Subject: Below-knee leg with blade foot, left, size 27

We supply orthopaedic clinics, whose fitters deliver legs to active wearers. We need a below-knee prosthesis with a springy blade foot, complete with a socket made to the wearer's limb. We expect 400 legs a year. Each limb arrives as a scan, with the trim line marked.

The reference wearer weighs 88 kg, so please work to ISO 10328 level P5: 1,330 N for 2 million steps, 2,240 N proof and 4,480 N ultimate, on heel and toe. In walking, the shin should roll at least 6.5° forward over the foot. On uneven ground the foot should give at least 3° to either side. The whole leg should stay below 1.6 kg.

The foot goes into a size 27 shoe (270 mm) with a 10 mm heel. Many wearers also go barefoot at the pool, so it should look like a foot. The leg must survive fresh water, 1 m deep for 30 minutes, and drain by itself. The limb's end hangs about 320 mm above the floor.

The liner carries a notched pin of 6.35 mm. The wearer must be able to free it with one finger, at no more than 20 N. Some wearers add our release lever, which needs four M2.5 threads on a 14 mm square around the release.

At the try-on the fitter must be able to shift the socket by 8 mm in height and 4° in tilt, lean and toe-out. After delivery nobody readjusts it.

We aim at a works price of 1,500 euros, socket included. You have your own machine shop, fitting benches and laminating room, and the usual suppliers for castings, mouldings, composites, sheet metal, springs, printed parts, textiles and surface treatment, so the choice of means is yours.

The designer's answer:

**What the ground does to the leg**

Two load cases size nearly everything. At push-off the ground pushes on the forefoot, 45 mm ahead of the bolts that I'll need there, along a line leaning 17° aft. At heel strike it pushes near the back of the heel, leaning 18° forward. Each is 1,330 N in a step and 4,480 N at the ultimate load. The leg has to bend visibly under the first and survive the second, so strength and give pull against each other.

**One spring from toe to socket**

The usual layout is a short foot, a tube and clamped couplings. It can be adjusted for life, which nobody asks for here. Four couplings at a typical 80 g and 80 g of tube make 400 g. They would replace about 190 g of plain shank, and take a 1,450 g leg to 1.66 kg, over the limit. They also put rigid length where I want spring. So one blade runs from the toes through an arch and a tight bend, then up behind the socket, where it is bonded.

The toe load passes 170 mm from the main bend: 1,330 × 0.17 = 226 N m in a step, 762 N m at the ultimate load. The bend is 50 mm wide, less a 1.6 mm slot. At 9 mm thick its section modulus is 48.4 × 9² / 6 = 653 mm³, and the ultimate stress 1,170 MPa, before any allowance for curvature. At 10.8 mm it is 941 mm³ and 810 MPa. I take 10.8.

The material is carbon-epoxy prepreg with four plies in five lengthwise: 105 GPa and 1,200 MPa in bending. The blade then weighs about 0.4 kg. Glass-epoxy is cheaper, but at about 40 GPa it has to be 1.4 times as thick for the same stiffness and comes out some 280 g heavier, which breaks the mass limit. Steel of equal stiffness would weigh 1.6 kg by itself. The parts list books the laminate under its heading for pressed thermosets, bakelite; the charge is prepreg.

Buried ply drops take the blade from 10.8 mm in the bend to 7 at the bolts and 4.5 at the toes. The shank is a plain 9.9 mm. Both springs are cured in heated moulds, which serve all 400 legs a year because the foot is the same on every leg. Only the socket and, for a shorter leg, the shank's cut length change.

For uneven ground I could add a soft joint under the ankle, but that is a wearing part in water. Instead a slot splits the blade from the toe to the top of the main bend, and each half gives by itself.

**A heel that can be bolted on**

A heel branch cured into the blade would save bolts, but its fork would be peeled open at every step. I use a second spring, 7 mm thick, under the blade. It bears on the blade's flat underside for 42 mm behind the bolts, then rolls up against a curve of 100 mm radius. The heel load acts 89 mm from that fulcrum: 1,330 × 0.089 = 118 N m. Over 61 mm of net width that is about 240 MPa.

The same load pries on the bolts: 1,330 × 89 / 42 / 2 = 1.4 kN each, and 4.7 kN at the ultimate load. An M6 at 8 N m gives 8 / (0.2 × 0.006) = 6.7 kN, so the joint stays shut in a step. At the ultimate load, higher friction in the stainless threads and settling could use up the 2 kN left, so the preload has to be measured. Flanged stainless sleeve nuts are bonded into the heel spring and run 3 mm on into the blade as dowels. Aluminium nuts would corrode against wet carbon.

The heel spring is slotted too, or it would tie the blade's halves together. It is sawn from both ends, and a bridge remains under the heel pad, about 24 mm long on top and 14 underneath, to keep its halves in line.

Laminate rolling on laminate could wear plies through at the fulcrum, and a spring that broke there could let the wearer fall. So two replaceable wear strips lie between the springs, one to each half, and the slot stays free. They are cotton-phenolic sheet, 0.5 mm thick: softer than the carbon, so that they wear first, yet firm under the bolts, where a soft plastic would creep. They reach from the heel spring's front end to 12 mm past the fulcrum. As they are equally thick all along, the fulcrum stays where the blade's curve begins, and the load on the bolts stays the same. The sleeve nuts pass through them, and contact adhesive holds only their tails to the curve.

**A socket that fits one person**

No two sockets are alike, so a mould never pays, and a plaster cast costs a day of bench work. The price aim settles it: the inner shell is sintered in PA12 straight from the scan. Nylon alone wouldn't hold the shank. At push-off the shank's upper end pries backward. The moment there is 1,330 × 0.11 = 146 N m, and over two thirds of the 84 mm bond that makes a couple of 2.6 kN, or 8.8 kN at the ultimate load. Carbon braid laminated over the whole socket takes it, 1.5 mm thick and 2.5 round the shank. On two flanks of 42 × 2.5 mm the ultimate load means about 42 MPa on average. That leaves out bending at the wrap's corners, peel, and the 74 mm bond of a socket set 10 mm higher, which must be worked out before release.

A keyed channel would locate the shank but freeze the alignment. I leave shank and socket plain, with a gap between them for adhesive. The fitter sets the socket on foam spacers, binds it with casting tape for the try-on, and then guns in the resin. The socket can slide 10 mm either way along the shank, or turn 5° either way.

**Holding and freeing the pin**

The lock sits under the socket's floor. Laminating it in would risk resin in the bore, so it slides in through a side window once the braid is cured. A funnel-shaped pin guide, screwed in from above, holds it there. The housing is sawn from 19.05 × 22.225 mm aluminium bar, so its outside needs no milling, which also serves the price.

A sprung plunger carries a plate with an 8 mm hole, whose edge overlaps the pin by 0.9 mm. Pressing it 2 mm centres the hole and frees the pin. The spring, 0.8 mm wire with 3.5 coils, has about 2.7 N/mm. It is squeezed 3.5 mm at rest and 5.5 when pressed: 10 and 15 N. The button still stands 4 mm proud of the housing then. The four M2.5 threads surround it.

**A foot that comes out of its skin**

A shell with a thick sole in one piece would grip its moulding core under the narrow ankle opening. I split the job: a 2 mm EPDM skin, which peels off its core, and a moulded foam sole glued into it. The skin carries toes and nails for the pool. A ledge reaches 6 mm over the heel spring's end and holds the foot in. Foam soles cut from sheet cushion the springs.

There are no seals. Two 4 mm holes drain the shell and one drains the hollow boss under the socket. There is no motor, bearing, cable or hose.

**Order of work**

Sleeve nuts and heel pad are bonded to the heel spring, the wear strips stuck under the blade, the blade laid over the nuts, and washers and bolts fitted. The soles follow. Then come the try-on with the lock put in dry, the adhesive and, with the lock out again, the braid. It is cut open over window and drain. The lock, put together on the bench, goes in next, then the pin guide. The foam sole is glued into its skin, and last the foot is levered into this shell, toe first. The bolts are tightened again after a day, this time with thread locker, before the shell covers them, because the laminate settles. For service the shell comes off with a shoehorn, and a 7 mm hexagon key frees the lock. Undoing the two heel bolts gives access to the wear strips.

**Check against the brief**

- ISO 10328 P5: to be tested. With curvature and the foot's own bending counted, I estimate up to 310 MPa in a step, 530 at proof and 1,050 at ultimate, against 1,200. That last margin is thin; more thickness would cost give. If scatter or wet laminate takes it up, the bend must still be thickened. The step strain is 310 / 105,000 = 0.3%.
- Roll forward 6.5°: to be tested; estimated 7.6° at about 1,100 N.
- Sideways 3°: to be tested; estimated 9.1° inward and only 3.4° outward.
- Mass under 1.6 kg: not shown yet. The estimate is 1,450 g, and hand-laid braid and resin could take up part of the 150 g left; to be weighed.
- Size 27: met, 270 mm long and shaped for the 10 mm heel.
- Limb's end at 320 mm: met; the pin guide's top lies at 317 mm.
- Pin and release: to be tested. The spring takes 15 of the 20 N allowed, and friction on a loaded pin comes on top; above 5 N of it, the spring must be softer. The lever's threads are there, on a 14 mm square.
- Try-on: met for each shift taken alone, 10 mm against 8 and 5° against 4°; shifts combined are to be tested. Afterwards the bond is final, so a wrong alignment means a new socket.
- Water: drains provided; immersion to be tested. The heel sole's end covers most of the shell's rear hole, which slows it, so the sole must be notched there. Sweat passes through the lock.
- 1,500 euros: not costed; quotes, bench hours and each leg's share of the moulds have still to be added up. The printed socket, common foot moulds, bar-stock lock and absent couplings serve it.

Still open: the wear strips are wearing parts in water, and how long they last isn't known yet. Once a strip is worn through, the plies are next. That contact needs inspection after the step test, which must also show when the strips have to be changed. The step, proof and ultimate tests must all be run with the strips in. I must also ask the buyer whether the fitters will change them; that answer isn't in yet.

design.py (build123d, millimetres) builds the pieces and their assembly, and ends with product, the parts list, where each made piece names the folder of its shop programs. Its other words: bodies: what moves as one, the first standing still; joins: how the copies of a body hold; joints: a tree, each at 0 in the pose drawn; stops: copies that meet at the end of a range; springs: their two ends; order: each copy with the way it comes from, and how far; show: about six seconds of the product at work; stands: false if it is held, hung or bolted down; mounted: what a wall, door or bench holds; flexes: a piece that bends as the hinge; in_place: wound, tied or threaded where it sits; limbs: a latch, tab or flap that bends as part of its piece; carries: the load of its use; yearly: how many are made in a year; spec: the ratings, loads, sizes and flows of such a product; turn: leaves its place by turning. Part 1 of 2:

FILE: design.py
"""Below-knee prosthesis, left, size 27: a blade foot bonded to the back of a socket, in a foot shell."""
import math
from bisect import bisect
from functools import cache

from build123d import *

# x = 0 at the back of the shell, toes toward -x, inner side toward +y.

FAR = 600  # beyond every piece

# ---- Springs
# A course runs from the bolt seat, fore or aft: a number is a straight, (radius, angle) a bend, + curling upward.
# Both springs are carbon-epoxy laminate: prepreg laid up ply by ply, cured in a heated mould, then trimmed. They are left bare.
# Four plies in five run lengthwise, the rest at 45 degrees either way between them, and carbon cloth covers both faces: 105 GPa, 1200 MPa in bending, 1.55 g/cm3
LAMINATE = "bakelite"
PLY, CLOTH, BIAS_EVERY = 0.15, 0.2, 5  # cured thicknesses; every fifth ply lies at 45 degrees
SEAT = (-156, 32)  # top of the blade at the bolts
SEAT_SLOPE = 3
SEAT_T = 7  # blade thickness at the bolts
BLADE_FORE = [14, (140, 11), 53]
BLADE_AFT = [14, (235, 25), 9, (57, 75), 61, (132, -25.5), 131]
# The underside: buried ply drops leave 4.5 at the toes, 9.7 in the arch, 10.8 in the main bend and 9.9 in the plain shank.
TAPER_FORE = [15, (60, 12), 74]
TAPER_AFT = [42, (100, 12), (296, 13), (67.3, 75.5), 60, (123, -26), 140]  # the heel spring bears on the first straight, and rolls onto the curve behind it
SHANK_W, FOOT_W = 50, 64
WAIST_FROM, WAIST_TO = -35, 42  # the blade narrows between these, measured from the middle of its arch
TOE_L, TOE_R = 52, 19
SLOT_W = 1.6
SAW_D = 63  # the slots end in the round of the slitting saw
BLADE_SLOT_END = 56  # degrees into the main bend
SAW_THROUGH = 9

HEEL_T = 7  # from the bolts to past its fulcrum; ply drops leave 4.4 at its end
HEEL_FORE = [14]
HEEL_AFT = [80, (150, -19), 20]
HEEL_TAPER_AFT = [54, (300, 1.5), 18, (150, -19), 26]  # underside
HEEL_W, HEEL_L, HEEL_R = 52, 32, 16  # width at the arch, length and tip radius of the end
HEEL_NARROWS = 30, 82
# The heel spring is slotted from both ends, so that each half goes with its toe; a bridge under the pad keeps the halves in line
HEEL_FRONT_SLOT = [HEEL_AFT[0], (HEEL_AFT[1][0], -1)]  # courses to the saw's last places
HEEL_REAR_SLOT = [*HEEL_AFT[:2], 23]
BRIDGE_BIAS_FROM = 85  # from here aft a second ply in five lies at 45 degrees, against the twist in the bridge

# Wear strips between the springs, one to each half: cut flat from cotton-phenolic sheet, and drawn as they lie against the blade
STRIP_T = 0.5
STRIP_AFT = [TAPER_AFT[0], (TAPER_AFT[1][0], 7)]  # past the heel spring's fulcrum
HEEL_SEAT = SEAT_T + STRIP_T  # from the top of the blade down to the heel spring

BOLT_PITCH = 30
# Washer, springs, wear strips and nut clamp face on face, with no paint, glue or sealant between them; only the strips' tails are stuck to the blade
BOLT_D, BOLT_L, BOLT_AF, BOLT_HEAD = 6, 20, 10, 4  # ISO 4017 M6, A4-70, 8 N m; tightened again after a day, with thread locker
BOLT_HOLE = 6.6
WASHER_D, WASHER_BORE, WASHER_T = 18, 6.4, 1.6  # ISO 7093 M6
NUT_D, NUT_FLANGE_D, NUT_FLANGE_T = 9, 15.5, 3  # its holes in both springs are reamed
NUT_GAP, NUT_EDGE, NUT_LEAD = 0.05, 0.4, 0.3  # the barrel is bonded into the heel spring
DOWEL_L, DOWEL_ROOM = 3, 0.5  # it runs on into the blade as a dowel, which keeps the thread off the laminate
NUT_L = HEEL_T + STRIP_T + DOWEL_L
DRILL_POINT = 118

# ---- Bending in use, degrees
DORSIFLEXION, PLANTARFLEXION = 7.6, 3
INVERSION, EVERSION, TWIST = 9.1, 3.4, 3
HEEL_BEND, TOE_BEND = 4, 2.5
ANKLE_AT, HEEL_ROOT_AT, TOES_ROOT_AT = 20, 46, -15  # degrees into the main bend; mm aft of the bolts
# ISO 10328 level P5 covers this wearer. Bent as they then are, the springs carry up to 310 MPa at its 1330 N step, 530 at the proof load and 1050
# at the ultimate load of 4480 N. A step strains the fibres by 0.3%, half of what they bear without end
WEARER, PROOF_LOAD = 865, 2240
TOE_LOAD_AT, HEEL_LOAD_AT = -45, -12  # ahead of the bolts and of the heel spring's end
TOE_LOAD_LEAN, HEEL_LOAD_LEAN = 17, -18  # ISO 10328's 20 and -15 degrees, as the foot stands in a shoe

# ---- Soles
TOE_SOLE_T, HEEL_SOLE_T = 6, 3
TOE_SOLE_GAP = 0.5  # to the heel spring's end
TOE_SOLE_AFT = [-HEEL_FORE[0] - TOE_SOLE_GAP]
TOE_SOLE_INSET = 0.5  # from the blade's edge
HEEL_SOLE_INSET, HEEL_SOLE_SHORT = 6.5, 5  # from the outer edge, from the heel's end
HEEL_SOLE_HOLE = 16  # round the nuts
PAD_L, PAD_W, PAD_T, PAD_FROM = 25, 32, 4, 24  # heel pad; it starts this many mm into the arch

# ---- Foot shell. Here a rubber skin, which strips off its core,
# with sole and toes filled by a block of shoe-midsole foam (polyurethane, 0.25 g/cm3)
SHELL_L = 270
TIP = 0.04  # radians short of heel and toe at which the sections end
SHELL_WALL = 2
RIM_W, RIM_H, RIM_TOP = 4, 5, 58  # the rim is thickened inward, against tearing
BALL_AFT = [12]  # the sole bears the heel spring this far behind the bolts
ARCH_FLOOR, ARCH_FROM, ARCH_TO = 11, -134, -84  # the sole is thinner under the straight of the heel spring, which works there
SHELL_DRAINS, SHELL_DRAIN_D = [-110, -15], 4  # at the low places of the floor
BOLT_ROOM_D, BOLT_ROOM = 9, 2  # round and under the bolts' tips
SHELL_ROWS = [  # x; then in pairs, outer and inner: side, sole, seam, crown; fullness above and below the seam
    (0, 0, 0, 11, 11, 11, 11, 11, 11, 2.2, 2.2),
    (-2, -10, 10, 5, 5, 10, 10, 25, 25, 2.2, 2.2),
    (-6, -17, 17, 1, 1, 10, 10, 42, 42, 2.3, 2.6),
    (-22, -29, 29, 0, 0, 9, 10, 74, 74, 2.4, 3.2),
    (-42, -33, 33, 0, 0, 13, 13, 88, 88, 2.4, 3.6),
    (-60, -33, 33, 0, 0, 21, 20, 90, 90, 2.3, 3.8),
    (-75, -34, 33, 0, 1, 25, 27, 88, 88, 2.2, 3.9),
    (-90, -35, 34, 0, 2, 23, 32, 84, 84, 2.1, 3.8),
    (-110, -38, 36, 0, 2, 19, 35, 76, 78, 2.0, 4.0),
    (-123, -40, 38, 0, 1, 18, 34, 70, 73, 2.0, 3.8),
    (-140, -42, 40, 0, 0, 17, 31, 57, 68, 2.2, 3.0),
    (-160, -44, 43, 2, 1, 17, 27, 46, 60, 2.6, 2.8),
    (-180, -45, 45, 5, 3, 19, 23, 41, 54, 3.0, 2.8),
    (-200, -45, 45, 7, 7, 21, 25, 39.5, 52, 3.3, 2.8),
    (-225, -44, 43, 11, 16, 24, 31, 39.5, 53, 3.4, 2.8),
    (-250, -43, 41, 17, 27, 28, 38, 39, 57, 3.4, 2.8),
    (-263, -40, 39, 23, 33, 30, 42, 38, 56, 3.4, 2.8),
    (-SHELL_L, -34, 33, 32, 46, 32, 46, 32, 46, 3.4, 2.8)]
TOE_ROOT = -150
TOE_LINE = [(0, 34), (0.08, 27), (0.24, 15), (0.4, 5), (0.58, 0), (0.8, 0), (0.92, 1), (1, 5)]  # share of the width from outside, set back
SHELL_RIM = [(-134, 67), (-128, 69.5), (-122, 67.5), (-112, 62.5), (-94, 56), (-68, 50), (-42, 47), (-20, 43), (4, 38)]
SEAM_H = 0.35  # the ridge that the mould leaves
LEDGE, LEDGE_T, LEDGE_RAMP, COLLAR_L = 6, 4, 8, 18  # over and round the heel spring's end
SOLID_TOES_L = 40  # from the blade's tip; they close round it
CLEFTS = [0.14, 0.3, 0.47, 0.66]  # between the toes, as shares of the width
CLEFT_W, CLEFT_DEPTH, CLEFT_NOTCH = 0.17, 1.4, 2
NAILS = [(-258, 23, 13, 13), (-260, 4.5, 7, 6), (-252, -9.5, 7, 6), (-243, -21, 7, 6), (-231, -33, 6, 5)]  # x, y, length, width
NAIL_DEPTH = 0.5
CREASES = [(-38, 29.5, 24, 5), (-33, 34.5, 20, 8), (-30, 39, 16, 10)]  # skin folds on both sides of the heel: x, z, length, slope
CREASE_W, CREASE_DEPTH = 1.2, 0.4
ROOM_FROM, ROOM_TO, ROOM_PLAY = -1.5, -261, 0.5
ROOM_SET_BACK = 4  # the room ends this much shorter on the outer side, so that the skin keeps its wall behind the clefts of the small toes

# ---- Socket. Here its inner shell is sintered in nylon from the scan of the limb
SOCKET_WALL = 4  # shell and braid together
SOCKET_ROWS = [  # z, front, back, half width, tilt of the section
    (255.5, -64, -61, 1.5, 8),
    (256.5, -72, -55, 8, 8),
    (259, -79, -48, 15, 8),
    (264, -85, -42, 22, 8),
    (272, -89.5, -35, 29, 8),
    (279, -93, -29, 34.5, 8),
    (282, -94, -28, 35, 8),
    (296, -91.5, -22, 33, 5),
    (310, -91, -15, 34.5, 2),
    (322, -93, -8, 39, 0),
    (335, -96, -3, 44, 0),
    (348, -97, 0, 47, 0),
    (364, -96, 4, 48, 0),
    (384, -93, 9, 49, 0),
    (404, -91, 12, 50, 0),
    (422, -91, 12, 52, 0),
    (434, -94, 14, 54, 0),
    (450, -99, 21, 55, 0),
    (464, -106, 22, 56, 0),
    (485, -111, 23, 55, 0),
    (516, -112, 23, 51, 0)]
TURNS = [0, 7, 13, 17, 20, 23, 26, 29, 32, 36, 40, 45, 51, 58, 66, 75, 86, 100, 116, 132, 148, 164, 180]  # points of a section, closest round the wrap's corners
BRIM_STEP = 15
BRIM_Z = [450, 461, 481, 500, 509, 511, 509, 503, 493, 481, 468, 459,
          457, 462, 474, 488, 500, 506, 507, 503, 492, 473, 455, 447]  # round from the back over the inner side
BRIM_BLEND = 404  # above this the sections rise to the brim
# The overwrap is carbon braid, drawn over the whole socket and the shank and laminated by hand. It carries the prying of the shank, and ends under the shell's round brim.
WRAP_W, WRAP_R, WRAP_T, WRAP_BLEND = 64, 10, 2.5, 20  # round the shank, where it has two more plies
BRAID_T = 1.5  # round the socket
WRAP_ROWS = [(270, -42, 0.4), (282, -31, 0.6), (289, -25, 0.72), (294, 0, 0.97), (304, 0, 1), (373, 0, 1), (382, -2.5, 1), (394, -10, 0.9), (414, -36, 0.6)]  # z, set forward, share of the width
# The plain shank stands free of the socket's plain, round back, and the adhesive fills what lies between. Nothing keys them, so that the fitter
# can set the height by 10 either way, and tilt, lean and toe-out by 5 degrees; a shorter leg has its shank cut
BOND_L = 84  # shank inside the wrap
BED_FROM, BED_BACK = 7, 8  # the adhesive begins this far above the wrap's lip, and reaches this far back along the shank's edges
NOTCH_D, NOTCH_SLOPE, NOTCH_AHEAD = 8, 22, 2
WRAP_LIP, WRAP_TAPER = 1.4, 8  # behind the shank the wrap thins out at this angle
KEEL_FROM, KEEL_RISE = 311, 40  # over this height the sections go from round to keeled
BOWL_SLOPE, BOWL_KNEE, BOWL_TOP = 30, 338, 352  # the bowl is a funnel round the pin guide, and rounds into the wall

# ---- Pin lock; heights along its axis, places across it toward the port.
# It slides in through the window as a cartridge, under the socket's floor; the pin guide, screwed in from above, holds it there.
LOCK_AT, LOCK_TILT, PORT_TURN = (-60, 0, 280.5), 8, 15
LOCK_W, LOCK_H, LOCK_TOP = 19.05, 22.225, 28.5  # the housing's bar
LOCK_GAP, LOCK_LEAD, SLEEVE_T = 0.25, 0.3, 2.5  # its seat in the socket
HOLLOW_R, HOLLOW_AT, HOLLOW_EAVES, FLOOR_T = 28.5, 8, 37, 4  # the boss is hollow round that seat and under the bowl
DRAIN_D, SPRING_DRAIN_D = 4, 3  # air and sweat leave through the pin's hole and the spring's, and at the bottom of the boss
PORT_H, PORT_FACE, PORT_D, PORT_END = 16.5, 26, 12, -23.5
PORT_LEAD = 0.6
PORT_SCREWS, PORT_SCREW_D, PORT_SCREW_DEPTH = 14, 2.5, 5  # four M2.5 on a square
WINDOW_W, WINDOW_H, WINDOW_ARCH, WINDOW_R = 24, 22, 5, 3
BOSS_ROWS = [(22, 9), (27, 7), (31, 4.8), (34.5, 3.4), (36, 2)]  # the pad round the window: out from the axis, width of its rim
PIN_HOLE, PIN_ROOM = 6.8, 12  # for the usual 1/4 inch notched liner pin
GUIDE_D, GUIDE_PITCH, GUIDE_KEY = 12, 1, 7  # M12 x 1 with thread locker; its bore takes a hexagon key
GUIDE_L, GUIDE_NECK_D, GUIDE_NECK_L, GUIDE_EDGE = 6, 10.6, 1.5, 0.6
GUIDE_MOUTH, GUIDE_LAND, GUIDE_RIM, GUIDE_GAP = 24, 0.3, 2, 0.2  # a 90 degree funnel out to its edge, which lies just under the bowl
GUIDE_TAPPED, GUIDE_DRILLED = 7, 12  # depths in the housing
PLUNGER_D, PLUNGER_TAIL, PLUNGER_EDGE = 11.85, -15.5, 0.5
BUTTON_D, BUTTON_T, BUTTON_FACE, BUTTON_DISH_D, BUTTON_DISH = 14, 3, 32, 11, 0.8
SPIGOT_D, SPIGOT_L, SPIGOT_R = 5.2, 4, 0.5  # centres the spring
CATCH_T, CATCH_FROM, CATCH_TO, CATCH_HOLE, CATCH_AT, CATCH_CONE = 2.6, -7, 10, 8, 1.75, 10.4
CATCH_R = 0.76  # the corner of the bull-nose mill
TRAVEL = 2  # of the plunger
STOP_D, STOP_L, STOP_HEAD_D, STOP_HEAD_H, STOP_KEY = 3, 6, 5.7, 1.65, 2  # ISO 7380 M3 with thread locker; its tip keeps the plunger in
STOP_AT, STOP_BORE, STOP_SLOT_W, STOP_DEPTH, STOP_GAP = -12, 6.2, 3.2, 2.6, 0.6
SPRING_D, SPRING_WIRE, SPRING_COILS, SPRING_FREE = 8, 0.8, 3.5, 11.5


# ---- Courses of the springs, in (x, z)
def polar(angle, length=1.0):
    return Vector(math.cos(math.radians(angle)), math.sin(math.radians(angle))) * length


def walk(steps, depth, below, way):
    """Stretches (start, middle, end, slope at the start, turn) from the seat; the course lies depth under it, the line below the course."""
    slope, out = SEAT_SLOPE, []
    here = Vector(*SEAT) + polar(slope - 90, depth + below)
    for step in steps:
        if isinstance(step, tuple):
            radius, turn = math.copysign(step[0], step[1]) + below, way * step[1]
            centre = here + polar(slope + 90, radius)
            points = [centre + polar(slope + turn * k / 2 - 90, radius) for k in range(3)]
        else:
            turn, points = 0, [here + polar(slope, way * step * k / 2) for k in range(3)]
        out.append((*points, slope, turn))
        here, slope = points[2], slope + turn
    return out


def course(fore, aft, depth=0.0, below=0.0):
    """The stretches from front to rear, with one straight across the seat."""
    front = [(c, b, a, slope + turn, -turn) for a, b, c, slope, turn in walk(fore, depth, below, -1)][::-1]
    rear = walk(aft, depth, below, 1)
    a, c = front[-1][0], rear[0][2]
    return [*front[:-1], (a, (a + c) / 2, c, SEAT_SLOPE, 0), *rear[1:]]


def band(upper, lower):
    """The side view between two courses."""
    with BuildSketch(Plane.XZ) as side:
        with BuildLine():
            for a, b, c, _, turn in (*upper, *lower):
                ThreePointArc(a, b, c) if turn else Line(a, c)
            Line(upper[0][0], lower[0][0])
            Line(upper[-1][2], lower[-1][2])
        make_face()
    return side.sketch


def strip(fore, aft, depth, thickness, below=0.0):
    return band(course(fore, aft, depth, below), course(fore, aft, depth, below + thickness))


def tangent(point, slope):
    """The plane that touches a course: x aft along it, z up from it."""
    along, up = polar(slope), polar(slope + 90)
    return Plane((point.X, 0, point.Y), (along.X, 0, along.Y), (up.X, 0, up.Y))


def nose(length, width, radius):
    """Half of a rounded end with its tip at the origin: the side's start, the side arc's middle, the joint, the tip arc's middle."""
    big = radius + ((length - radius) ** 2 + (width / 2 - radius) ** 2) / (width - 2 * radius)
    sweep = math.degrees(math.asin((length - radius) / (big - radius)))
    side, tip = Vector(length, width / 2 - big), Vector(radius, 0)
    return [side + polar(90, big), side + polar(90 + sweep / 2, big), side + polar(90 + sweep, big), tip + polar(135 + sweep / 2, radius)]


def plan(plane, half):
    """A sketch symmetric about x from its half outline: points (x, y), or (middle, end) for an arc."""
    with BuildSketch(plane) as view:
        with BuildLine():
            here = half[0]
            for step in half[1:]:
                ThreePointArc(here, *step) if isinstance(step, list) else Line(here, step)
                here = step[1] if isinstance(step, list) else step
            mirror(about=Plane.XZ)
        make_face()
    return view.sketch


BLADE = course(BLADE_FORE, BLADE_AFT)
TAPER = course(TAPER_FORE, TAPER_AFT, SEAT_T)
HEEL = course(HEEL_FORE, HEEL_AFT, HEEL_SEAT)
HEEL_TAPER = course(HEEL_FORE, HEEL_TAPER_AFT, HEEL_SEAT + HEEL_T)
TOE, _, _, ARCH, _, MAIN_BEND, _, _, SHANK = BLADE
SEAT_PLANE = tangent(Vector(*SEAT), SEAT_SLOPE)
TOE_PLANE = tangent(TOE[0], TOE[3])
WAIST_PLANE = tangent(ARCH[1], ARCH[3] + ARCH[4] / 2)
SHANK_PLANE = tangent(SHANK[2], SHANK[3])  # at the shank's cut end: x up along it, z forward
SHANK_T = (SHANK[0] - TAPER[-1][0]).dot(polar(SHANK[3] + 90))
HEEL_END_PLANE = tangent(HEEL[-1][2], HEEL[-1][3])
BOLTS = [(0, side * BOLT_PITCH / 2) for side in (-1, 1)]
MAIN_R = BLADE_AFT[3][0]
MAIN_CENTRE = MAIN_BEND[0] + polar(MAIN_BEND[3] + 90, MAIN_R)
BLADE_SAW_END = MAIN_CENTRE + polar(MAIN_BEND[3] + BLADE_SLOT_END - 90, MAIN_R + SAW_D / 2 - SAW_THROUGH)
HEEL_SAW_ENDS = [course(HEEL_FORE, steps, HEEL_SEAT, SAW_D / 2 - SAW_THROUGH)[-1][2] for steps in (HEEL_FRONT_SLOT, HEEL_REAR_SLOT)]
HEEL_ARCH_R = HEEL_AFT[1][0]
PAD_PLACE = Location((HEEL[1][0] + polar(SEAT_SLOPE - 90, HEEL_ARCH_R)).rotate(Axis.X, 90)) * Rot(0, math.degrees(PAD_FROM / HEEL_ARCH_R) - SEAT_SLOPE, 0)
ANKLE = MAIN_CENTRE + polar(MAIN_BEND[3] + ANKLE_AT - 90, (MAIN_R + TAPER_AFT[3][0]) / 2)
HEEL_ROOT = Vector(*SEAT) + polar(SEAT_SLOPE, HEEL_ROOT_AT) + polar(SEAT_SLOPE - 90, HEEL_SEAT + HEEL_T / 2)
TOES_ROOT = Vector(*SEAT) + polar(SEAT_SLOPE, TOES_ROOT_AT) + polar(SEAT_SLOPE - 90, SEAT_T / 2)
WRAP_BACK = SHANK_PLANE.offset(-SHANK_T - WRAP_T)
LOCK = Location(LOCK_AT) * Rot(0, LOCK_TILT, 0) * Rot(0, 0, 90 + PORT_TURN)  # x toward the port
PORT = Location((0, 0, PORT_H))
ALONG_PORT = PORT * Rot(0, 90, 0)
LOCK_FOOT = LOCK_TOP - LOCK_H
SPRING_DRAIN_AT = PORT_END + SPRING_DRAIN_D / 2 + 1
GUIDE_FOOT = LOCK_TOP + GUIDE_GAP + 0.3 - GUIDE_L
GUIDE_TOP = GUIDE_FOOT + GUIDE_L + (GUIDE_MOUTH - GUIDE_D) / 2 + GUIDE_LAND + GUIDE_RIM
GUIDE_SEAT_R = GUIDE_MOUTH / 2 + GUIDE_LAND + GUIDE_GAP
BUTTON_R = BUTTON_DISH_D ** 2 / 8 / BUTTON_DISH + BUTTON_DISH / 2
STOP_SEAT = PORT_H + PLUNGER_D / 2 - STOP_DEPTH + STOP_GAP + STOP_L


def toe_outline(inset=0.0):
    start, side, joint, tip = [p + Vector(inset, 0) for p in nose(TOE_L - inset, FOOT_W - 2 * inset, TOE_R - inset)]
    return [Vector(FAR, 0), Vector(FAR, start.Y), start, [side, joint], [tip, Vector(inset, 0)]]


def waist_outline():
    return [Vector(-FAR, 0), Vector(-FAR, FOOT_W / 2), *narrowing(WAIST_FROM, WAIST_TO, FOOT_W, SHANK_W), Vector(FAR, SHANK_W / 2), Vector(FAR, 0)]


def narrowing(start, end, wide, narrow):
    """Two like arcs that lead from one width to the other."""
    a, c = Vector(start, wide / 2), Vector(end, narrow / 2)
    b, sweep = (a + c) / 2, 2 * math.degrees(math.atan2(a.Y - c.Y, end - start))
    radius = (end - start) / 2 / math.sin(math.radians(sweep))
    bow = polar(90 - sweep / 2, radius) - Vector(0, radius)
    return [a, [a + bow, b], [c - bow, c]]


def heel_waist_outline():
    return [Vector(-FAR, 0), Vector(-FAR, FOOT_W / 2), *narrowing(*HEEL_NARROWS, FOOT_W, HEEL_W), Vector(FAR, HEEL_W / 2), Vector(FAR, 0)]


def heel_end_outline(short=0.0):
    start, side, joint, tip = [Vector(-p.X - short, p.Y) for p in nose(HEEL_L, HEEL_W, HEEL_R)]
    return [Vector(-FAR, 0), Vector(-FAR, FOOT_W), Vector(-1.5 * HEEL_L, FOOT_W), Vector(-1.5 * HEEL_L, start.Y), start, [side, joint], [tip, Vector(-short, 0)]]


def longer(steps, by=5):
    return [*steps[:-1], steps[-1] + by]


def blade_slot():
    with BuildSketch(Plane.XZ) as slot:
        Polygon((-FAR, 0), (FAR, 0), (FAR, BLADE_SAW_END.Y - SAW_D), BLADE_SAW_END, MAIN_CENTRE, (-FAR, MAIN_CENTRE.Y), align=None)
        with Locations(BLADE_SAW_END):
            Circle(SAW_D / 2)
    return slot.sketch


def heel_slots():
    front, rear = HEEL_SAW_ENDS
    with BuildSketch(Plane.XZ) as slots:
        with Locations(front, rear):
            Circle(SAW_D / 2)
        with Locations(front):
            Rectangle(FAR, 2 * SAW_D, align=(Align.MAX, Align.CENTER))
        with Locations(rear):
            Rectangle(FAR, 2 * SAW_D, rotation=HEEL[-1][3], align=(Align.MIN, Align.CENTER))
    return slots.sketch


@cache
def make_blade():
    with BuildPart() as blade:
        extrude(band(course(longer(BLADE_FORE), longer(BLADE_AFT)), TAPER), FOOT_W / 2, both=True)
        split(bisect_by=Plane(SHANK_PLANE.location * Plane.YZ.location), keep=Keep.BOTTOM)
        extrude(plan(TOE_PLANE, toe_outline()), FAR, both=True, mode=Mode.INTERSECT)
        extrude(plan(WAIST_PLANE, waist_outline()), FAR, both=True, mode=Mode.INTERSECT)
        extrude(blade_slot(), SLOT_W / 2, both=True, mode=Mode.SUBTRACT)
        with Locations(SEAT_PLANE.offset(-SEAT_T).location * Rot(180, 0, 0)), Locations(*BOLTS):
            CounterSinkHole(NUT_D / 2, NUT_D / 2 + NUT_LEAD, DOWEL_L + DOWEL_ROOM, 90)
            with Locations((0, 0, -DOWEL_L - DOWEL_ROOM)):
                CounterSinkHole(BOLT_HOLE / 2, NUT_D / 2, SEAT_T, DRILL_POINT)
    return blade.part


def make_heel_spring():
    with BuildPart() as spring:
        extrude(band(course(HEEL_FORE, longer(HEEL_AFT), HEEL_SEAT), HEEL_TAPER), FOOT_W / 2, both=True)
        extrude(plan(SEAT_PLANE, heel_waist_outline()), FAR, both=True, mode=Mode.INTERSECT)
        extrude(plan(HEEL_END_PLANE, heel_end_outline()), FAR, both=True, mode=Mode.INTERSECT)
        extrude(heel_slots(), SLOT_W / 2, both=True, mode=Mode.SUBTRACT)
        with Locations(SEAT_PLANE.offset(-HEEL_SEAT - HEEL_T).location * Rot(180, 0, 0)), Locations(*BOLTS):
            CounterSinkHole(NUT_D / 2, NUT_D / 2 + NUT_LEAD, 2 * HEEL_T, 90)
    return spring.part


def make_toe_sole(side):
    with BuildPart() as sole:
        extrude(strip(TAPER_FORE, TOE_SOLE_AFT, SEAT_T, TOE_SOLE_T), FOOT_W, both=True)
        extrude(plan(TOE_PLANE, toe_outline(TOE_SOLE_INSET)), FAR, both=True, mode=Mode.INTERSECT)
        split(bisect_by=Plane((0, side * SLOT_W / 2, 0), z_dir=(0, side, 0)))
    return sole.part


def make_inner_toe_sole():
    return make_toe_sole(1)


def make_outer_toe_sole():
    return make_toe_sole(-1)


def make_heel_sole():
    with BuildPart() as sole:
        extrude(strip(HEEL_FORE, HEEL_TAPER_AFT, HEEL_SEAT + HEEL_T, HEEL_SOLE_T), FOOT_W / 2, both=True)
        extrude(plan(SEAT_PLANE, heel_waist_outline()), FAR, both=True, mode=Mode.INTERSECT)
        extrude(plan(HEEL_END_PLANE, heel_end_outline(HEEL_SOLE_SHORT)), FAR, both=True, mode=Mode.INTERSECT)
        split(bisect_by=Plane((0, HEEL_SOLE_INSET - FOOT_W / 2, 0), z_dir=(0, 1, 0)))
        with Locations(SEAT_PLANE.offset(-SEAT_T)), Locations(*BOLTS):
            Hole(HEEL_SOLE_HOLE / 2, 2 * HEEL_T)
    return sole.part


def make_wear_strip():
    """Lies under the middle of the blade; its copies are shifted to the bolts."""
    with BuildPart() as wear:
        extrude(strip(HEEL_FORE, STRIP_AFT, SEAT_T, STRIP_T), (BOLT_PITCH - SLOT_W) / 2, both=True)
        with Locations(SEAT_PLANE):
            Hole(NUT_D / 2 + NUT_LEAD, 2 * SEAT_T)
    return wear.part


def make_heel_pad():
    with BuildPart() as pad:
        with BuildSketch(Plane.YZ):
            with Locations((0, HEEL_ARCH_R + PAD_T / 2)):
                Rectangle(PAD_W, PAD_T)
        revolve(axis=Axis.Y, revolution_arc=math.degrees(PAD_L / HEEL_ARCH_R))
    return pad.part


def make_sleeve_nut():
    with BuildPart() as nut:
        Cylinder(NUT_FLANGE_D / 2, NUT_FLANGE_T, align=(Align.CENTER, Align.CENTER, Align.MAX))
        Cylinder((NUT_D - NUT_GAP) / 2, NUT_L, align=(Align.CENTER, Align.CENTER, Align.MIN))
        ends = nut.edges().filter_by(GeomType.CIRCLE).sort_by(Axis.Z)
        chamfer([ends[0], ends[-1]], NUT_EDGE)
        Hole(BOLT_D / 2)
    return nut.part


def make_heel_bolt():
    with BuildPart() as bolt:
        with BuildSketch():
            RegularPolygon(BOLT_AF / 2, 6, major_radius=False)
        extrude(amount=BOLT_HEAD)
        Cone(BOLT_AF / 2 + BOLT_HEAD * math.sqrt(3), BOLT_AF / 2 - 0.1, BOLT_HEAD, align=(Align.CENTER, Align.CENTER, Align.MIN), mode=Mode.INTERSECT)
        Cylinder(BOLT_D / 2, BOLT_L, align=(Align.CENTER, Align.CENTER, Align.MAX))
        chamfer(bolt.edges().sort_by(Axis.Z)[0], 0.6)
    return bolt.part


def ring(outside, bore, length):
    with BuildPart() as tube:
        Cylinder(outside / 2, length, align=(Align.CENTER, Align.CENTER, Align.MIN))
        Hole(bore / 2)
    return tube.part


def make_washer():
    return ring(WASHER_D, WASHER_BORE, WASHER_T)


# ---- Sculpted skins
def read(rows, at):
    """The row at that place, on smooth curves through the rows that never overshoot them."""
    at = min(max(at, rows[0][0]), rows[-1][0])
    k = min(bisect([row[0] for row in rows], at), len(rows) - 1) - 1

    def rate(j, i):
        j = min(max(j, 0), len(rows) - 2)
        return (rows[j + 1][i] - rows[j][i]) / (rows[j + 1][0] - rows[j][0])

    def slope(j, i):
        p, q = rate(j - 1, i), rate(j, i)
        return 2 * p * q / (p + q) if p * q > 0 else 0

    h = rows[k + 1][0] - rows[k][0]
    t = (at - rows[k][0]) / h
    return [(1 + 2 * t) * (1 - t) ** 2 * rows[k][i] + t * (1 - t) ** 2 * h * slope(k, i) + t * t * (3 - 2 * t) * rows[k + 1][i] + t * t * (t - 1) * h * slope(k + 1, i)
            for i in range(1, len(rows[0]))]


def spread(start, end, count):
    return [start + (end - start) * k / count for k in range(count + 1)]


def arch(start, end, crown, fullness, count):
    """Points from start over to end, each with its share of the way across; crown: the height on either side."""
    points = []
    for turn in spread(0, 180, count)[:-1]:
        way = polar(turn)
        way /= (abs(way.X) ** fullness + way.Y ** fullness) ** (1 / fullness)
        share = (1 - way.X) / 2
        point = start + (end - start) * share
        points.append((point + Vector(0, 0, (crown[0] + (crown[1] - crown[0]) * share - point.Z) * way.Y), share, way.Y))
    return points


def shell_turn(x):
    """Rows are read along an angle from heel to toe, so that both ends come out round."""
    return math.acos(1 + 2 * x / SHELL_L)


def shell_section(turn, count, wall=0.0):
    """The section of the skin, or with a wall that of the room inside it."""
    row = read([(shell_turn(row[0]), *row[1:]) for row in SHELL_ROWS], turn)
    inward = (1, -1, 1, 1, 0, 0, -1.2, -1.2, 0, 0)
    outer, inner, *soles, outer_seam, inner_seam, outer_crown, inner_crown, full_above, full_below = [size + way * wall for size, way in zip(row, inward)]
    x = SHELL_L / 2 * (math.cos(turn) - 1) - wall * ((1 + math.cos(turn)) / 2) ** 4
    a, b = Vector(x, outer, outer_seam), Vector(x, inner, inner_seam)
    toes = max((x - TOE_ROOT) / (-SHELL_L - TOE_ROOT), 0)
    shorter = ROOM_SET_BACK * max((x - TOE_ROOT) / (ROOM_TO - TOE_ROOT), 0) ** 8 if wall else 0
    halves = []
    for up, crown, fullness in ((1, (outer_crown, inner_crown), full_above), (-1, soles, full_below)):
        points = []
        for point, share, rise in [*arch(a, b, crown, fullness, count), (b, 1, 0)]:
            groove = 0 if wall else sum(math.cos(math.pi * min(abs(share - cleft) / CLEFT_W, 0.5)) ** 4 for cleft in CLEFTS)
            back = read(TOE_LINE, share)[0] * toes ** 2 + CLEFT_NOTCH * groove * toes ** (8 if up > 0 else 14) + shorter * (1 - share)
            depth = CLEFT_DEPTH * (1 if wall else groove) * rise * min((inner_crown - inner_seam) / 12, 1) * math.sin(toes * math.pi / 2) ** 3 if up > 0 else 0
            flash = 0 if wall or rise else SEAM_H * (2 * share - 1)
            points.append(point + Vector(back, flash, -depth))
        halves.append(Edge.make_spline(points[::up], parameters=[*map(float, range(count + 1))]))
    return halves


def shell_loft(start, end, sections, count, wall=0.0):
    rings = [shell_section(turn, count, wall) for turn in spread(start, end, sections)]
    upper, lower = rings[-1]
    faces = Shell.make_loft([Wire(halves) for halves in rings]).faces()
    return Solid(Shell([*faces, Face(Wire(rings[0])), Face.make_surface_from_curves(upper, lower.reversed(reconstruct=True))])).fix()


@cache
def shell_skin():
    return shell_loft(TIP, math.pi - TIP, 40, 72)


def shell_floor():
    """Side view of the solid sole: it follows the foot's soles under toes, ball and heel, and falls away under the arch."""
    toe = course(longer(TAPER_FORE, 20), TOE_SOLE_AFT, SEAT_T, TOE_SOLE_T)
    ball, = course(HEEL_FORE, BALL_AFT, HEEL_SEAT + HEEL_T, HEEL_SOLE_T)
    *_, arch, end = course(HEEL_FORE, longer(HEEL_TAPER_AFT), HEEL_SEAT + HEEL_T, HEEL_SOLE_T)
    ahead = ball[0] + polar(SEAT_SLOPE + 180, ROOM_PLAY)
    with BuildSketch(Plane.XZ) as floor:
        with BuildLine():
            Line(toe[0][0], toe[0][2])
            ThreePointArc(*toe[1][:3])
            Polyline(toe[1][2], ahead, ball[2], (ARCH_FROM, ARCH_FLOOR), (ARCH_TO, ARCH_FLOOR), arch[0])
            ThreePointArc(*arch[:3])
            Polyline(arch[2], end[2], (end[2].X, -FOOT_W), (toe[0][0].X, -FOOT_W), toe[0][0])
        make_face()
    return floor.sketch


@cache
def shell_room():
    with BuildPart() as bead:
        extrude(above_rim([(x, min(z - RIM_H, RIM_TOP)) for x, z in SHELL_RIM]), SHELL_L, both=True)
        add(shell_loft(shell_turn(ROOM_FROM), shell_turn(TOE_ROOT), 24, 32, RIM_W), mode=Mode.SUBTRACT)
    with BuildPart() as room:
        add(shell_loft(shell_turn(ROOM_FROM), shell_turn(ROOM_TO), 38, 32, SHELL_WALL))
        add(bead.part, mode=Mode.SUBTRACT)
        with BuildSketch(Plane(HEEL_END_PLANE.location * Plane.XZ.location)):  # the ledge that keeps the heel spring down
            Polygon((-LEDGE, 0), (LEDGE_RAMP, 0), (LEDGE_RAMP, 3 * LEDGE_RAMP), (-LEDGE, LEDGE_T), align=None)
        extrude(amount=FOOT_W, both=True, mode=Mode.SUBTRACT)
    return room.part


def shell_drains():
    with BuildPart() as drains:
        with Locations(*[(x, 0, 0) for x in SHELL_DRAINS]):
            Cylinder(SHELL_DRAIN_D / 2, 4 * ARCH_FLOOR)
    return drains.part


def above_rim(rim=SHELL_RIM):
    front, back, out = Vector(rim[0]), Vector(rim[-1]), Vector(0, SHELL_L)
    with BuildSketch(Plane.XZ) as side:
        with BuildLine():
            Spline(*rim)
            Polyline(back, back + out, front + out, front)
        make_face()
    return side.sketch


def creases(side):
    with BuildPart() as folds:
        with BuildSketch(Plane.XZ):
            for x, z, length, slope in CREASES:
                with Locations((x, z)):
                    Ellipse(length / 2, CREASE_W / 2, rotation=slope)
        extrude(amount=-side * FOOT_W)
        add(Pos(Y=-side * CREASE_DEPTH) * shell_skin(), mode=Mode.SUBTRACT)
    return folds.part


@cache
def shell_outside():
    with BuildPart() as nails:
        with BuildSketch(Plane.XY.offset(SHELL_WALL)):
            for x, y, length, width in NAILS:
                with Locations((x, y)):
                    RectangleRounded(length, width, 0.4 * min(length, width))
        extrude(amount=SHELL_L)
        add(Pos(Z=-NAIL_DEPTH) * shell_skin(), mode=Mode.SUBTRACT)
    with BuildPart() as foot:
        add(shell_skin())
        add([nail for nail in nails.solids() if nail.bounding_box().max.Z > SHELL_L], mode=Mode.SUBTRACT)
        add([creases(side) for side in (1, -1)], mode=Mode.SUBTRACT)
    return foot.part


def make_foot_shell():
    with BuildPart() as shell:
        add(shell_outside())
        extrude(above_rim(), SHELL_L, both=True, mode=Mode.SUBTRACT)
        add(shell_room(), mode=Mode.SUBTRACT)
        add(shell_drains(), mode=Mode.SUBTRACT)
    return shell.part


def foot_bed():
    """Carries the foot's soles, and stops the foot at both ends and sideways."""
    with BuildPart() as toes:
        with Locations(TOE_PLANE.origin):
            Box(2 * SOLID_TOES_L, SHELL_L, TOE_L)
        extrude(plan(TOE_PLANE.offset(-SEAT_T), toe_outline(-ROOM_PLAY)), TOE_L, dir=(0, 0, 1), both=True, mode=Mode.SUBTRACT)
    with BuildPart() as collar:
        with BuildSketch(HEEL_END_PLANE):
            Rectangle(2 * COLLAR_L, SHELL_L)
            add(plan(Plane.XY, heel_end_outline(-ROOM_PLAY)), mode=Mode.SUBTRACT)
        extrude(amount=-FOOT_W / 2)
    with BuildPart() as bed:
        extrude(shell_floor(), SHELL_L / 2, both=True)
        add([toes.part, collar.part])
    return bed.part


def make_shell_sole():
    with BuildPart() as sole:
        add(foot_bed())
        add(shell_room(), mode=Mode.INTERSECT)
        add(shell_drains(), mode=Mode.SUBTRACT)
        with Locations(SEAT_PLANE), Locations(*BOLTS):
            Hole(BOLT_ROOM_D / 2, BOLT_L - WASHER_T + BOLT_ROOM)
    return sole.part


def wrap_radius(turn, back, half):
    """From the socket's middle to the wrap, a rectangle with round corners."""
    way = polar(turn)
    if way.X <= 1e-6:
        return half * abs(way.Y) ** 4
    c, s = way.X, abs(way.Y)
    corner = Vector(back - WRAP_R, half - WRAP_R)
    if back * s / c <= corner.Y:
        return back / c
    if half * c / s <= corner.X:
        return half / s
    along = corner.X * c + corner.Y * s
    return along + math.sqrt(WRAP_R ** 2 - corner.length ** 2 + along ** 2)


def socket_point(turn, z, inside=0.0, wrapped=False):
    """A point of the socket's outside, wrapped with the bulge over the shank or plain; inside = 1 is on its inner face."""
    front, back, half, tilt = read(SOCKET_ROWS, z)
    middle, deep, way = (front + back) / 2, (back - front) / 2, polar(turn)
    drop = math.tan(math.radians(tilt))
    fullness = 2 + 0.3 * way.X * min(max((z - KEEL_FROM) / KEEL_RISE, 0), 1)  # keeled over the shin, flat over the calf
    limb = (abs(way.X / deep) ** fullness + abs(way.Y / half) ** fullness) ** (-1 / fullness)
    radius = limb - inside * SOCKET_WALL
    if wrapped and WRAP_ROWS[0][0] < z < WRAP_ROWS[-1][0]:
        forward, share = read(WRAP_ROWS, z)
        shank = WRAP_BACK.origin.X + (z - drop * WRAP_W - WRAP_BACK.origin.Z) / math.tan(math.radians(SHANK[3]))
        wrap = wrap_radius(turn, shank + forward - middle, share * WRAP_W / 2)
        radius = max(limb, wrap) + max(WRAP_BLEND - abs(limb - wrap), 0) ** 2 / WRAP_BLEND * (max(way.X, 0) * way.Y) ** 2
    return Vector(middle + radius * way.X, radius * way.Y, z - drop * radius * way.X)


def brim(turn):
    return read([(k * BRIM_STEP, BRIM_Z[k % len(BRIM_Z)]) for k in range(-1, len(BRIM_Z) + 2)], turn % 360)[0]


def outer_point(turn, z):
    return socket_point(turn, z, wrapped=True)


def braid_point(turn, z):
    """A point of the inner shell, under the braid."""
    along, up = socket_point(turn + 1, z) - socket_point(turn - 1, z), socket_point(turn, z + 0.5) - socket_point(turn, z - 0.5)
    return socket_point(turn, z) - along.cross(up).normalized() * BRAID_T


def bed_point(turn, z):
    """A point under the thicker wrap round the shank."""
    along, up = outer_point(turn + 1, z) - outer_point(turn - 1, z), polar(90 - read(SOCKET_ROWS, z)[3])
    return outer_point(turn, z) - along.cross(Vector(up.X, 0, up.Y)).normalized() * WRAP_T


def inner_point(turn, z):
    return socket_point(turn, z, 1)


def funnel_height(radius):
    return GUIDE_TOP + (radius - GUIDE_SEAT_R) * math.tan(math.radians(BOWL_SLOPE)) + GUIDE_GAP


def bowl_point(turn, share):
    """A point of the bowl, that share of the way from inside the pin guide's seat up to the wall."""
    upright = Plane(Location(LOCK_AT) * Rot(0, LOCK_TILT, 0))
    reach = upright.to_local_coords(socket_point(turn, BOWL_KNEE, 1))
    across = Vector(reach.X, reach.Y)
    funnel = lambda radius: upright.from_local_coords(across.normalized() * radius + Vector(0, 0, funnel_height(radius)))
    start, knee = funnel(GUIDE_NECK_D), funnel(across.length)
    return start * (1 - share) ** 2 + knee * 2 * share * (1 - share) + socket_point(turn, BOWL_TOP, 1) * share ** 2


def socket_ring(place):
    """A ring in two halves, from the back round to the front; place gives its point at each turn."""
    halves = []
    for side in (1, -1):
        ends = [(place(side * (turn + 0.5)) - place(side * (turn - 0.5))) for turn in (0, 180)]
        halves.append(Edge.make_spline([place(side * turn) for turn in TURNS], ends, parameters=[*map(float, TURNS)], scale=False))
    return Wire(halves)


def level_ring(place, z):
    return socket_ring(lambda turn: place(turn, z))


def wall_rings(place, levels):
    """Level rings, then rings that rise to the brim."""
    wings = [socket_ring(lambda turn: place(turn, BRIM_BLEND + share * (brim(turn) - BRIM_BLEND))) for share in spread(0, 1, 11)[1:]]
    return [*(level_ring(place, z) for z in levels), *wings]


@cache
def braid_rings(place):
    """The rings of the braid's outer or inner face, closest round the boss's end and the wrap's lip."""
    bottom, lip = SOCKET_ROWS[0][0], WRAP_ROWS[2][0]
    return wall_rings(place, [*(bottom + rise for rise in (0, 0.3, 1, 2, 3.5, 5.5, 8)), *spread(bottom + 11, lip, 9), *spread(lip, lip + 6, 6)[1:], lip + 8, *spread(lip + 11, BRIM_BLEND, 24)])


def closed(lofts, ends):
    """The solid that lofts through rings and two flat ends shut in."""
    return Solid(Shell([*(face for rings in lofts for face in Shell.make_loft(rings).faces()), *map(Face.make_surface, ends)])).fix()


def socket_shell():
    """Up under the braid, out over its edge, over the round brim, down the inside and into the bowl."""
    outside, edge = braid_rings(braid_point), braid_rings(outer_point)[-1]
    inside = wall_rings(inner_point, spread(BOWL_TOP, BRIM_BLEND, 12))
    bowl = [socket_ring(lambda turn: bowl_point(turn, share)) for share in spread(0, 1, 4)[:-1]]
    rim = [socket_ring(lambda turn: socket_point(turn, brim(turn) + SOCKET_WALL / 2 * math.sin(over), (1 - math.cos(over)) / 2)) for over in spread(0, math.pi, 6)]
    return closed([outside, [outside[-1], edge], rim, inside, [*bowl, inside[0]]], [outside[0], bowl[0]])


@cache
def socket_cover():
    """All that lies outside the inner shell: braid, adhesive and the shank's end."""
    outside, inside = braid_rings(outer_point), braid_rings(braid_point)
    return closed([outside, [inside[-1], outside[-1]], inside], [outside[0], inside[0]])


def window(across, grow=0.0):
    """The arched window of the port, on a plane that far from the lock's axis."""
    w, h = WINDOW_W / 2 + grow, WINDOW_H / 2 + grow
    with BuildSketch(Plane(LOCK * PORT * Location(Plane.YZ.offset(across)))) as view:
        with BuildLine():
            Polyline((-w, h), (-w, -h), (w, -h), (w, h))
            ThreePointArc((w, h), (0, h + WINDOW_ARCH), (-w, h))
        make_face()
        fillet(view.vertices(), WINDOW_R + grow)
    return view.sketch


def lock_body(gap=0.0):
    """The bar of the lock housing, or with a gap its seat in the socket; the pin guide draws it up against the seat's roof."""
    with BuildPart() as body:
        with Locations((0, 0, LOCK_TOP)):
            Box(2 * (PORT_FACE + gap), LOCK_W + 2 * gap, LOCK_H + 2 * gap, align=(Align.CENTER, Align.CENTER, Align.MAX))
    return body.part


def lock_room():
    """What the lock and the hollow round it take from the socket's boss."""
    roof = lambda radius: (radius, funnel_height(radius) - FLOOR_T / math.cos(math.radians(BOWL_SLOPE)))
    with BuildPart() as room:
        with BuildSketch(Plane.XZ) as hollow:
            with BuildLine():
                RadiusArc((0, HOLLOW_AT - HOLLOW_R), (HOLLOW_R, HOLLOW_AT), -HOLLOW_R)
                Polyline((HOLLOW_R, HOLLOW_AT), (HOLLOW_R, LOCK_TOP), roof(HOLLOW_EAVES), roof(GUIDE_SEAT_R + SLEEVE_T), (0, PORT_H), (0, HOLLOW_AT - HOLLOW_R))
            make_face()
            fillet(hollow.vertices().sort_by(Axis.Y)[-1], SLEEVE_T)
        revolve(axis=Axis.Z)
        with Locations((0, 0, LOCK_FOOT - SLEEVE_T)):  # the sleeve round the housing
            Box(4 * PORT_FACE, LOCK_W + 2 * SLEEVE_T, 2 * LOCK_H, align=(Align.CENTER, Align.CENTER, Align.MIN), mode=Mode.SUBTRACT)
        split(bisect_by=Plane.YZ.offset(PORT_FACE - SLEEVE_T), keep=Keep.BOTTOM)  # the wall behind the window
        add(lock_body(LOCK_GAP))
        with Locations((PORT_END, 0, LOCK_FOOT)):  # the sleeve is open underneath, for the pin's tip
            Box(PORT_FACE - FLOOR_T - PORT_END, PIN_ROOM, 2 * FLOOR_T, align=(Align.MIN, Align.CENTER, Align.CENTER))
        with BuildSketch(Plane.YZ.offset(PORT_FACE - LOCK_LEAD)), Locations((0, (LOCK_TOP + LOCK_FOOT) / 2 - LOCK_GAP)):
            Rectangle(LOCK_W + 2 * LOCK_GAP, LOCK_H + 2 * LOCK_GAP)
        extrude(amount=LOCK_LEAD, taper=-45)
        with BuildSketch(Plane.XZ):  # the pin guide's seat
            neck, cone = GUIDE_D / 2 + GUIDE_GAP, GUIDE_TOP - GUIDE_RIM + GUIDE_GAP
            Polygon((0, PORT_H), (neck, PORT_H), (neck, cone - GUIDE_SEAT_R + neck), (GUIDE_SEAT_R, cone), (GUIDE_SEAT_R, GUIDE_TOP + FLOOR_T), (0, GUIDE_TOP + FLOOR_T), align=None)
        revolve(axis=Axis.Z)
    return room.part


def boss_drain():
    with BuildPart() as drain:
        with Locations(LOCK):
            Cylinder(DRAIN_D / 2, 2 * HOLLOW_R, align=(Align.CENTER, Align.CENTER, Align.MAX))
    return drain.part

def notch():
    """Side view of the wrap's lower end and of the round notch in front of the shank."""
    lip = SHANK[2] + polar(SHANK[3], -BOND_L)
    ahead, down = polar(SHANK[3] + 90), polar(-90 - NOTCH_SLOPE)
    start = lip + ahead * NOTCH_AHEAD
    centre = start + ahead * (NOTCH_D / 2)
    end = centre + polar(180 - NOTCH_SLOPE, NOTCH_D / 2)
    edge = lip - ahead * (SHANK_T + WRAP_LIP)
    behind = edge + polar(SHANK[3] - WRAP_TAPER, BOND_L)
    with BuildSketch(Plane.XZ) as side:
        with BuildLine():
            ThreePointArc(start, centre + polar(SHANK[3], NOTCH_D / 2), end)
            Polyline(end, end + down * BOND_L, edge + down * BOND_L - ahead * BOND_L, behind, edge, start)
        make_face()
    return side.sketch


@cache
def bed_room():
    """The bulge under the wrap, from the shank's edges forward."""
    levels = spread(WRAP_ROWS[3][0] + 2, BRIM_BLEND + 4, 28)
    with BuildPart() as room:
        add(Solid.make_loft([level_ring(bed_point, z) for z in levels]))
        with Locations(SHANK_PLANE), Locations((BED_FROM - BOND_L, 0, -BED_BACK)):
            Box(2 * BOND_L, 2 * WRAP_W, WRAP_W, align=(Align.MIN, Align.CENTER, Align.MIN), mode=Mode.INTERSECT)
    return room.part


def port_pad():
    with BuildPart() as pad:
        loft([window(*row).face() for row in BOSS_ROWS])
    return pad.part


def make_socket():
    with BuildPart() as socket:
        add(socket_shell())
        add(port_pad())
        add([LOCK * lock_room(), boss_drain()], mode=Mode.SUBTRACT)
        extrude(window(PORT_FACE), WINDOW_W, mode=Mode.SUBTRACT)
    return socket.part


def make_overwrap():
    with BuildPart() as wrap:
        add(socket_cover())
        extrude(notch(), FOOT_W, both=True, mode=Mode.SUBTRACT)
        add(bed_room(), mode=Mode.SUBTRACT)
        add([make_blade(), port_pad(), boss_drain()], mode=Mode.SUBTRACT)
    return wrap.part


def make_adhesive_bed():
    with BuildPart() as bed:
        add(bed_room())
        add(socket_cover(), mode=Mode.INTERSECT)
        add(make_blade(), mode=Mode.SUBTRACT)
    return bed.part


# ---- Pin lock
def port_screws():
    return [(y * PORT_SCREWS / 2, z * PORT_SCREWS / 2) for y in (-1, 1) for z in (-1, 1)]


def make_lock_housing():
    with BuildPart() as housing:
        add(lock_body())
        with Locations((0, 0, LOCK_TOP)):
            CounterBoreHole((GUIDE_D - GUIDE_PITCH) / 2, GUIDE_D / 2, GUIDE_TAPPED, GUIDE_DRILLED)
            Hole(PIN_HOLE / 2)
        with Locations(ALONG_PORT * Location((0, 0, PORT_FACE))):
            CounterSinkHole(PORT_D / 2, PORT_D / 2 + PORT_LEAD, PORT_FACE - PORT_END, 90)
            with Locations(*port_screws()):
                Hole(PORT_SCREW_D / 2, PORT_SCREW_DEPTH)
        with Locations((STOP_AT, 0, LOCK_TOP)):
            CounterBoreHole(STOP_D / 2, STOP_BORE / 2, LOCK_TOP - STOP_SEAT, LOCK_TOP - PORT_H)
        with Locations((SPRING_DRAIN_AT, 0, LOCK_TOP)):
            Hole(SPRING_DRAIN_D / 2)
    return housing.part


def make_pin_guide():
    bore, neck, body, mouth = PIN_HOLE / 2, GUIDE_NECK_D / 2, GUIDE_D / 2, GUIDE_MOUTH / 2
    top, rim, thread = GUIDE_TOP - GUIDE_FOOT, mouth + GUIDE_LAND, GUIDE_L - GUIDE_NECK_L
    with BuildPart() as guide:
        with BuildSketch(Plane.XZ):
            Polygon((bore, 0), (body - GUIDE_EDGE, 0), (body, GUIDE_EDGE), (body, thread), (neck, thread), (neck, GUIDE_L), (body, GUIDE_L),
                    (rim, top - GUIDE_RIM), (rim, top), (mouth, top), (bore, top - mouth + bore), align=None)
        revolve(axis=Axis.Z)
        with BuildSketch():
            RegularPolygon(GUIDE_KEY / 2, 6, major_radius=False)
        extrude(amount=top, mode=Mode.SUBTRACT)
    return guide.part


def make_plunger():
    """Lies along x, as in the housing. The far edge of its hole drops into a notch of the liner pin."""
    r, tip, edge, neck, button = PLUNGER_D / 2, PLUNGER_TAIL - SPIGOT_L, PLUNGER_EDGE, BUTTON_FACE - BUTTON_T, BUTTON_D / 2
    with BuildPart() as plunger:
        with BuildSketch() as half:
            Polygon((tip, 0), (tip, SPIGOT_D / 2 - edge), (tip + edge, SPIGOT_D / 2), (PLUNGER_TAIL, SPIGOT_D / 2), (PLUNGER_TAIL, r - edge), (PLUNGER_TAIL + edge, r),
                    (neck, r), (neck, button), (BUTTON_FACE - edge, button), (BUTTON_FACE, button - edge), (BUTTON_FACE, 0), align=None)
            fillet([half.vertices().sort_by_distance(root)[0] for root in ((PLUNGER_TAIL, 0, 0), (neck, r, 0))], SPIGOT_R)
            with Locations((BUTTON_FACE - BUTTON_DISH + BUTTON_R, 0)):
                Circle(BUTTON_R, mode=Mode.SUBTRACT)
        revolve(axis=Axis.X)
        with BuildSketch(Plane.XZ), Locations(((CATCH_FROM + CATCH_TO) / 2, 0)), GridLocations(0, CATCH_T + PLUNGER_D, 1, 2):
            RectangleRounded(CATCH_TO - CATCH_FROM, PLUNGER_D, CATCH_R)
        extrude(amount=PLUNGER_D, both=True, mode=Mode.SUBTRACT)
        with Locations((CATCH_AT, 0, CATCH_T / 2)):
            CounterSinkHole(CATCH_HOLE / 2, CATCH_CONE / 2, CATCH_T, 60)
        with BuildSketch(Plane.XY.offset(r)):
            with Locations((STOP_AT + TRAVEL / 2, 0)):
                SlotOverall(STOP_D + TRAVEL, STOP_SLOT_W)
        extrude(amount=-STOP_DEPTH, mode=Mode.SUBTRACT)
    return plunger.part


def make_lock_spring():
    return ring(SPRING_D, SPRING_D - 2 * SPRING_WIRE, PLUNGER_TAIL - PORT_END)


def make_stop_screw():
    with BuildPart() as screw:
        Cylinder(STOP_HEAD_D / 2, STOP_HEAD_H, align=(Align.CENTER, Align.CENTER, Align.MIN))
        fillet(screw.edges().sort_by(Axis.Z)[-1], STOP_HEAD_H - 0.25)
        Cylinder(STOP_D / 2, STOP_L, align=(Align.CENTER, Align.CENTER, Align.MAX))
        chamfer(screw.edges().sort_by(Axis.Z)[0], 0.3)
        with BuildSketch(Plane.XY.offset(STOP_HEAD_H)):
            RegularPolygon(STOP_KEY / 2, 6, major_radius=False)
        extrude(amount=-STOP_KEY / 2, mode=Mode.SUBTRACT)
    return screw.part


if __name__ == "__main__":
    bolt, washer, nut, wear_strip = make_heel_bolt(), make_washer(), make_sleeve_nut(), make_wear_strip()
    seats = [SEAT_PLANE.location * Location(place) for place in BOLTS]
    assembly = Compound(children=[
        Location() * make_foot_shell(),  # Foot shell-1
        Location() * make_shell_sole(),  # Shell sole-1
        Location() * make_blade(),  # Blade-1
        Location() * make_heel_spring(),  # Heel spring-1
        Location() * make_socket(),  # Socket-1
        Location() * make_adhesive_bed(),  # Adhesive bed-1
        Location() * make_overwrap(),  # Overwrap-1
        Location() * make_inner_toe_sole(),  # Inner toe sole-1
        Location() * make_outer_toe_sole(),  # Outer toe sole-1
        Location() * make_heel_sole(),  # Heel sole-1
        PAD_PLACE * make_heel_pad(),  # Heel pad-1
        *[Location((0, y, 0)) * wear_strip for _, y in BOLTS],  # Wear strip
        *[seat * Location((0, 0, WASHER_T)) * bolt for seat in seats],  # Heel bolt
        *[seat * washer for seat in seats],  # Washer
        *[seat * Location((0, 0, -HEEL_SEAT - HEEL_T)) * nut for seat in seats],  # Sleeve nut
        LOCK * make_lock_housing(),  # Lock housing-1
        LOCK * Location((0, 0, GUIDE_FOOT)) * make_pin_guide(),  # Pin guide-1
        LOCK * PORT * make_plunger(),  # Plunger-1
        LOCK * ALONG_PORT * Location((0, 0, PORT_END)) * make_lock_spring(),  # Lock spring-1
        LOCK * Location((STOP_AT, 0, STOP_SEAT)) * make_stop_screw(),  # Stop screw-1
    ])


def in_lock(x, y, z):
    return list((LOCK * Location((x, y, z))).position)


def in_side(point):
    return [point.X, 0, point.Y]


LOCK_UP, PORT_OUT = list(Plane(LOCK).z_dir), list(Plane(LOCK).x_dir)
SEAT_UP, SEAT_DOWN, SHANK_FRONT = list(SEAT_PLANE.z_dir), list(-SEAT_PLANE.z_dir), list(SHANK_PLANE.z_dir)
CARBON = "#34363a plastic"
SOCKET_BLACK = "#1c1d20 paint"
TAN = "#9a7a4a foam"

product = {
    "name": "Below-knee prosthesis with blade foot, left, size 27",
    "yearly": 400,
    "pieces": {
        "Foot shell": {"folder": "foot_shell", "material": "rubber EPDM", "finish": "#f0b088 plastic"},
        "Shell sole": {"folder": "shell_sole", "material": "foam", "finish": "#f0b088 foam"},
        "Blade": {"folder": "blade", "material": LAMINATE, "finish": CARBON},
        "Heel spring": {"folder": "heel_spring", "material": LAMINATE, "finish": CARBON},
        "Socket": {"folder": "socket", "material": "PA12", "finish": SOCKET_BLACK},
        "Adhesive bed": {"bought": "two-part 60-second adhesive resin", "material": "epoxy resin", "finish": "black plastic", "grams": 75},
        "Overwrap": {"bought": "carbon braid sleeving, 3 plies and 5 round the shank, with epoxy laminating resin", "material": "carbon fibre and epoxy resin", "finish": SOCKET_BLACK, "grams": 200},
        "Inner toe sole": {"folder": "inner_toe_sole", "material": "foam", "finish": TAN},
        "Outer toe sole": {"folder": "outer_toe_sole", "material": "foam", "finish": TAN},
        "Heel sole": {"folder": "heel_sole", "material": "foam", "finish": TAN},
        "Heel pad": {"folder": "heel_pad", "material": "foam", "finish": "black foam"},
        "Wear strip": {"folder": "wear_strip", "material": "bakelite", "finish": "#8a5a34 plastic"},
        "Heel bolt": {"bought": f"ISO4017 M{BOLT_D}x{BOLT_L}", "material": "stainless steel 316", "finish": "stainless steel"},
        "Washer": {"bought": "wide washer ISO 7093 M6, stainless", "material": "stainless steel 316", "finish": "stainless steel", "grams": 2.8},
        "Sleeve nut": {"folder": "sleeve_nut", "material": "stainless steel 303", "finish": "stainless steel"},
        "Lock housing": {"folder": "lock_housing", "material": "aluminium 6061-T6", "finish": "black anodised",
                         "threads": [{"male": False, "d": GUIDE_D, "pitch": GUIDE_PITCH, "from": [0, 0, LOCK_TOP], "to": [0, 0, LOCK_TOP - GUIDE_TAPPED]}]},
        "Pin guide": {"folder": "pin_guide", "material": "stainless steel 303", "finish": "stainless steel",
                      "threads": [{"male": True, "d": GUIDE_D, "pitch": GUIDE_PITCH, "from": [0, 0, 0], "to": [0, 0, GUIDE_L - GUIDE_NECK_L]}]},
        "Plunger": {"folder": "plunger", "material": "stainless steel 420", "finish": "blackened steel"},
        "Lock spring": {"folder": "lock_spring", "material": "stainless steel 304", "finish": "stainless steel"},
        "Stop screw": {"bought": f"ISO7380 M{STOP_D}x{STOP_L}", "material": "stainless steel 316", "finish": "stainless steel"},
    },
    "bodies": {"foot": ["Foot shell-1", "Blade-1", "Wear strip-1", "Wear strip-2"], "heel": ["Heel spring-1", "Heel sole-1", "Heel pad-1"],
               "shank": ["Socket-1", "Adhesive bed-1", "Overwrap-1", "Lock housing-1", "Pin guide-1", "Lock spring-1", "Stop screw-1"], "plunger": ["Plunger-1"]},
    "joins": [
        ["Sleeve nut-1", "Heel spring-1", "glue"], ["Sleeve nut-2", "Heel spring-1", "glue"],
        ["Inner toe sole-1", "Blade-1", "glue"], ["Outer toe sole-1", "Blade-1", "glue"],
        ["Wear strip-1", "Blade-1", "glue"], ["Wear strip-2", "Blade-1", "glue"],
        ["Heel sole-1", "Heel spring-1", "glue"], ["Heel pad-1", "Heel spring-1", "glue"],
        ["Adhesive bed-1", "Blade-1", "glue"], ["Adhesive bed-1", "Socket-1", "glue"],
        ["Overwrap-1", "Socket-1", "glue"], ["Overwrap-1", "Adhesive bed-1", "glue"], ["Overwrap-1", "Blade-1", "glue"],
        ["Shell sole-1", "Foot shell-1", "glue"],
        ["Foot shell-1", "Heel spring-1", "snap"],  # the ledge in the shell's heel
    ],
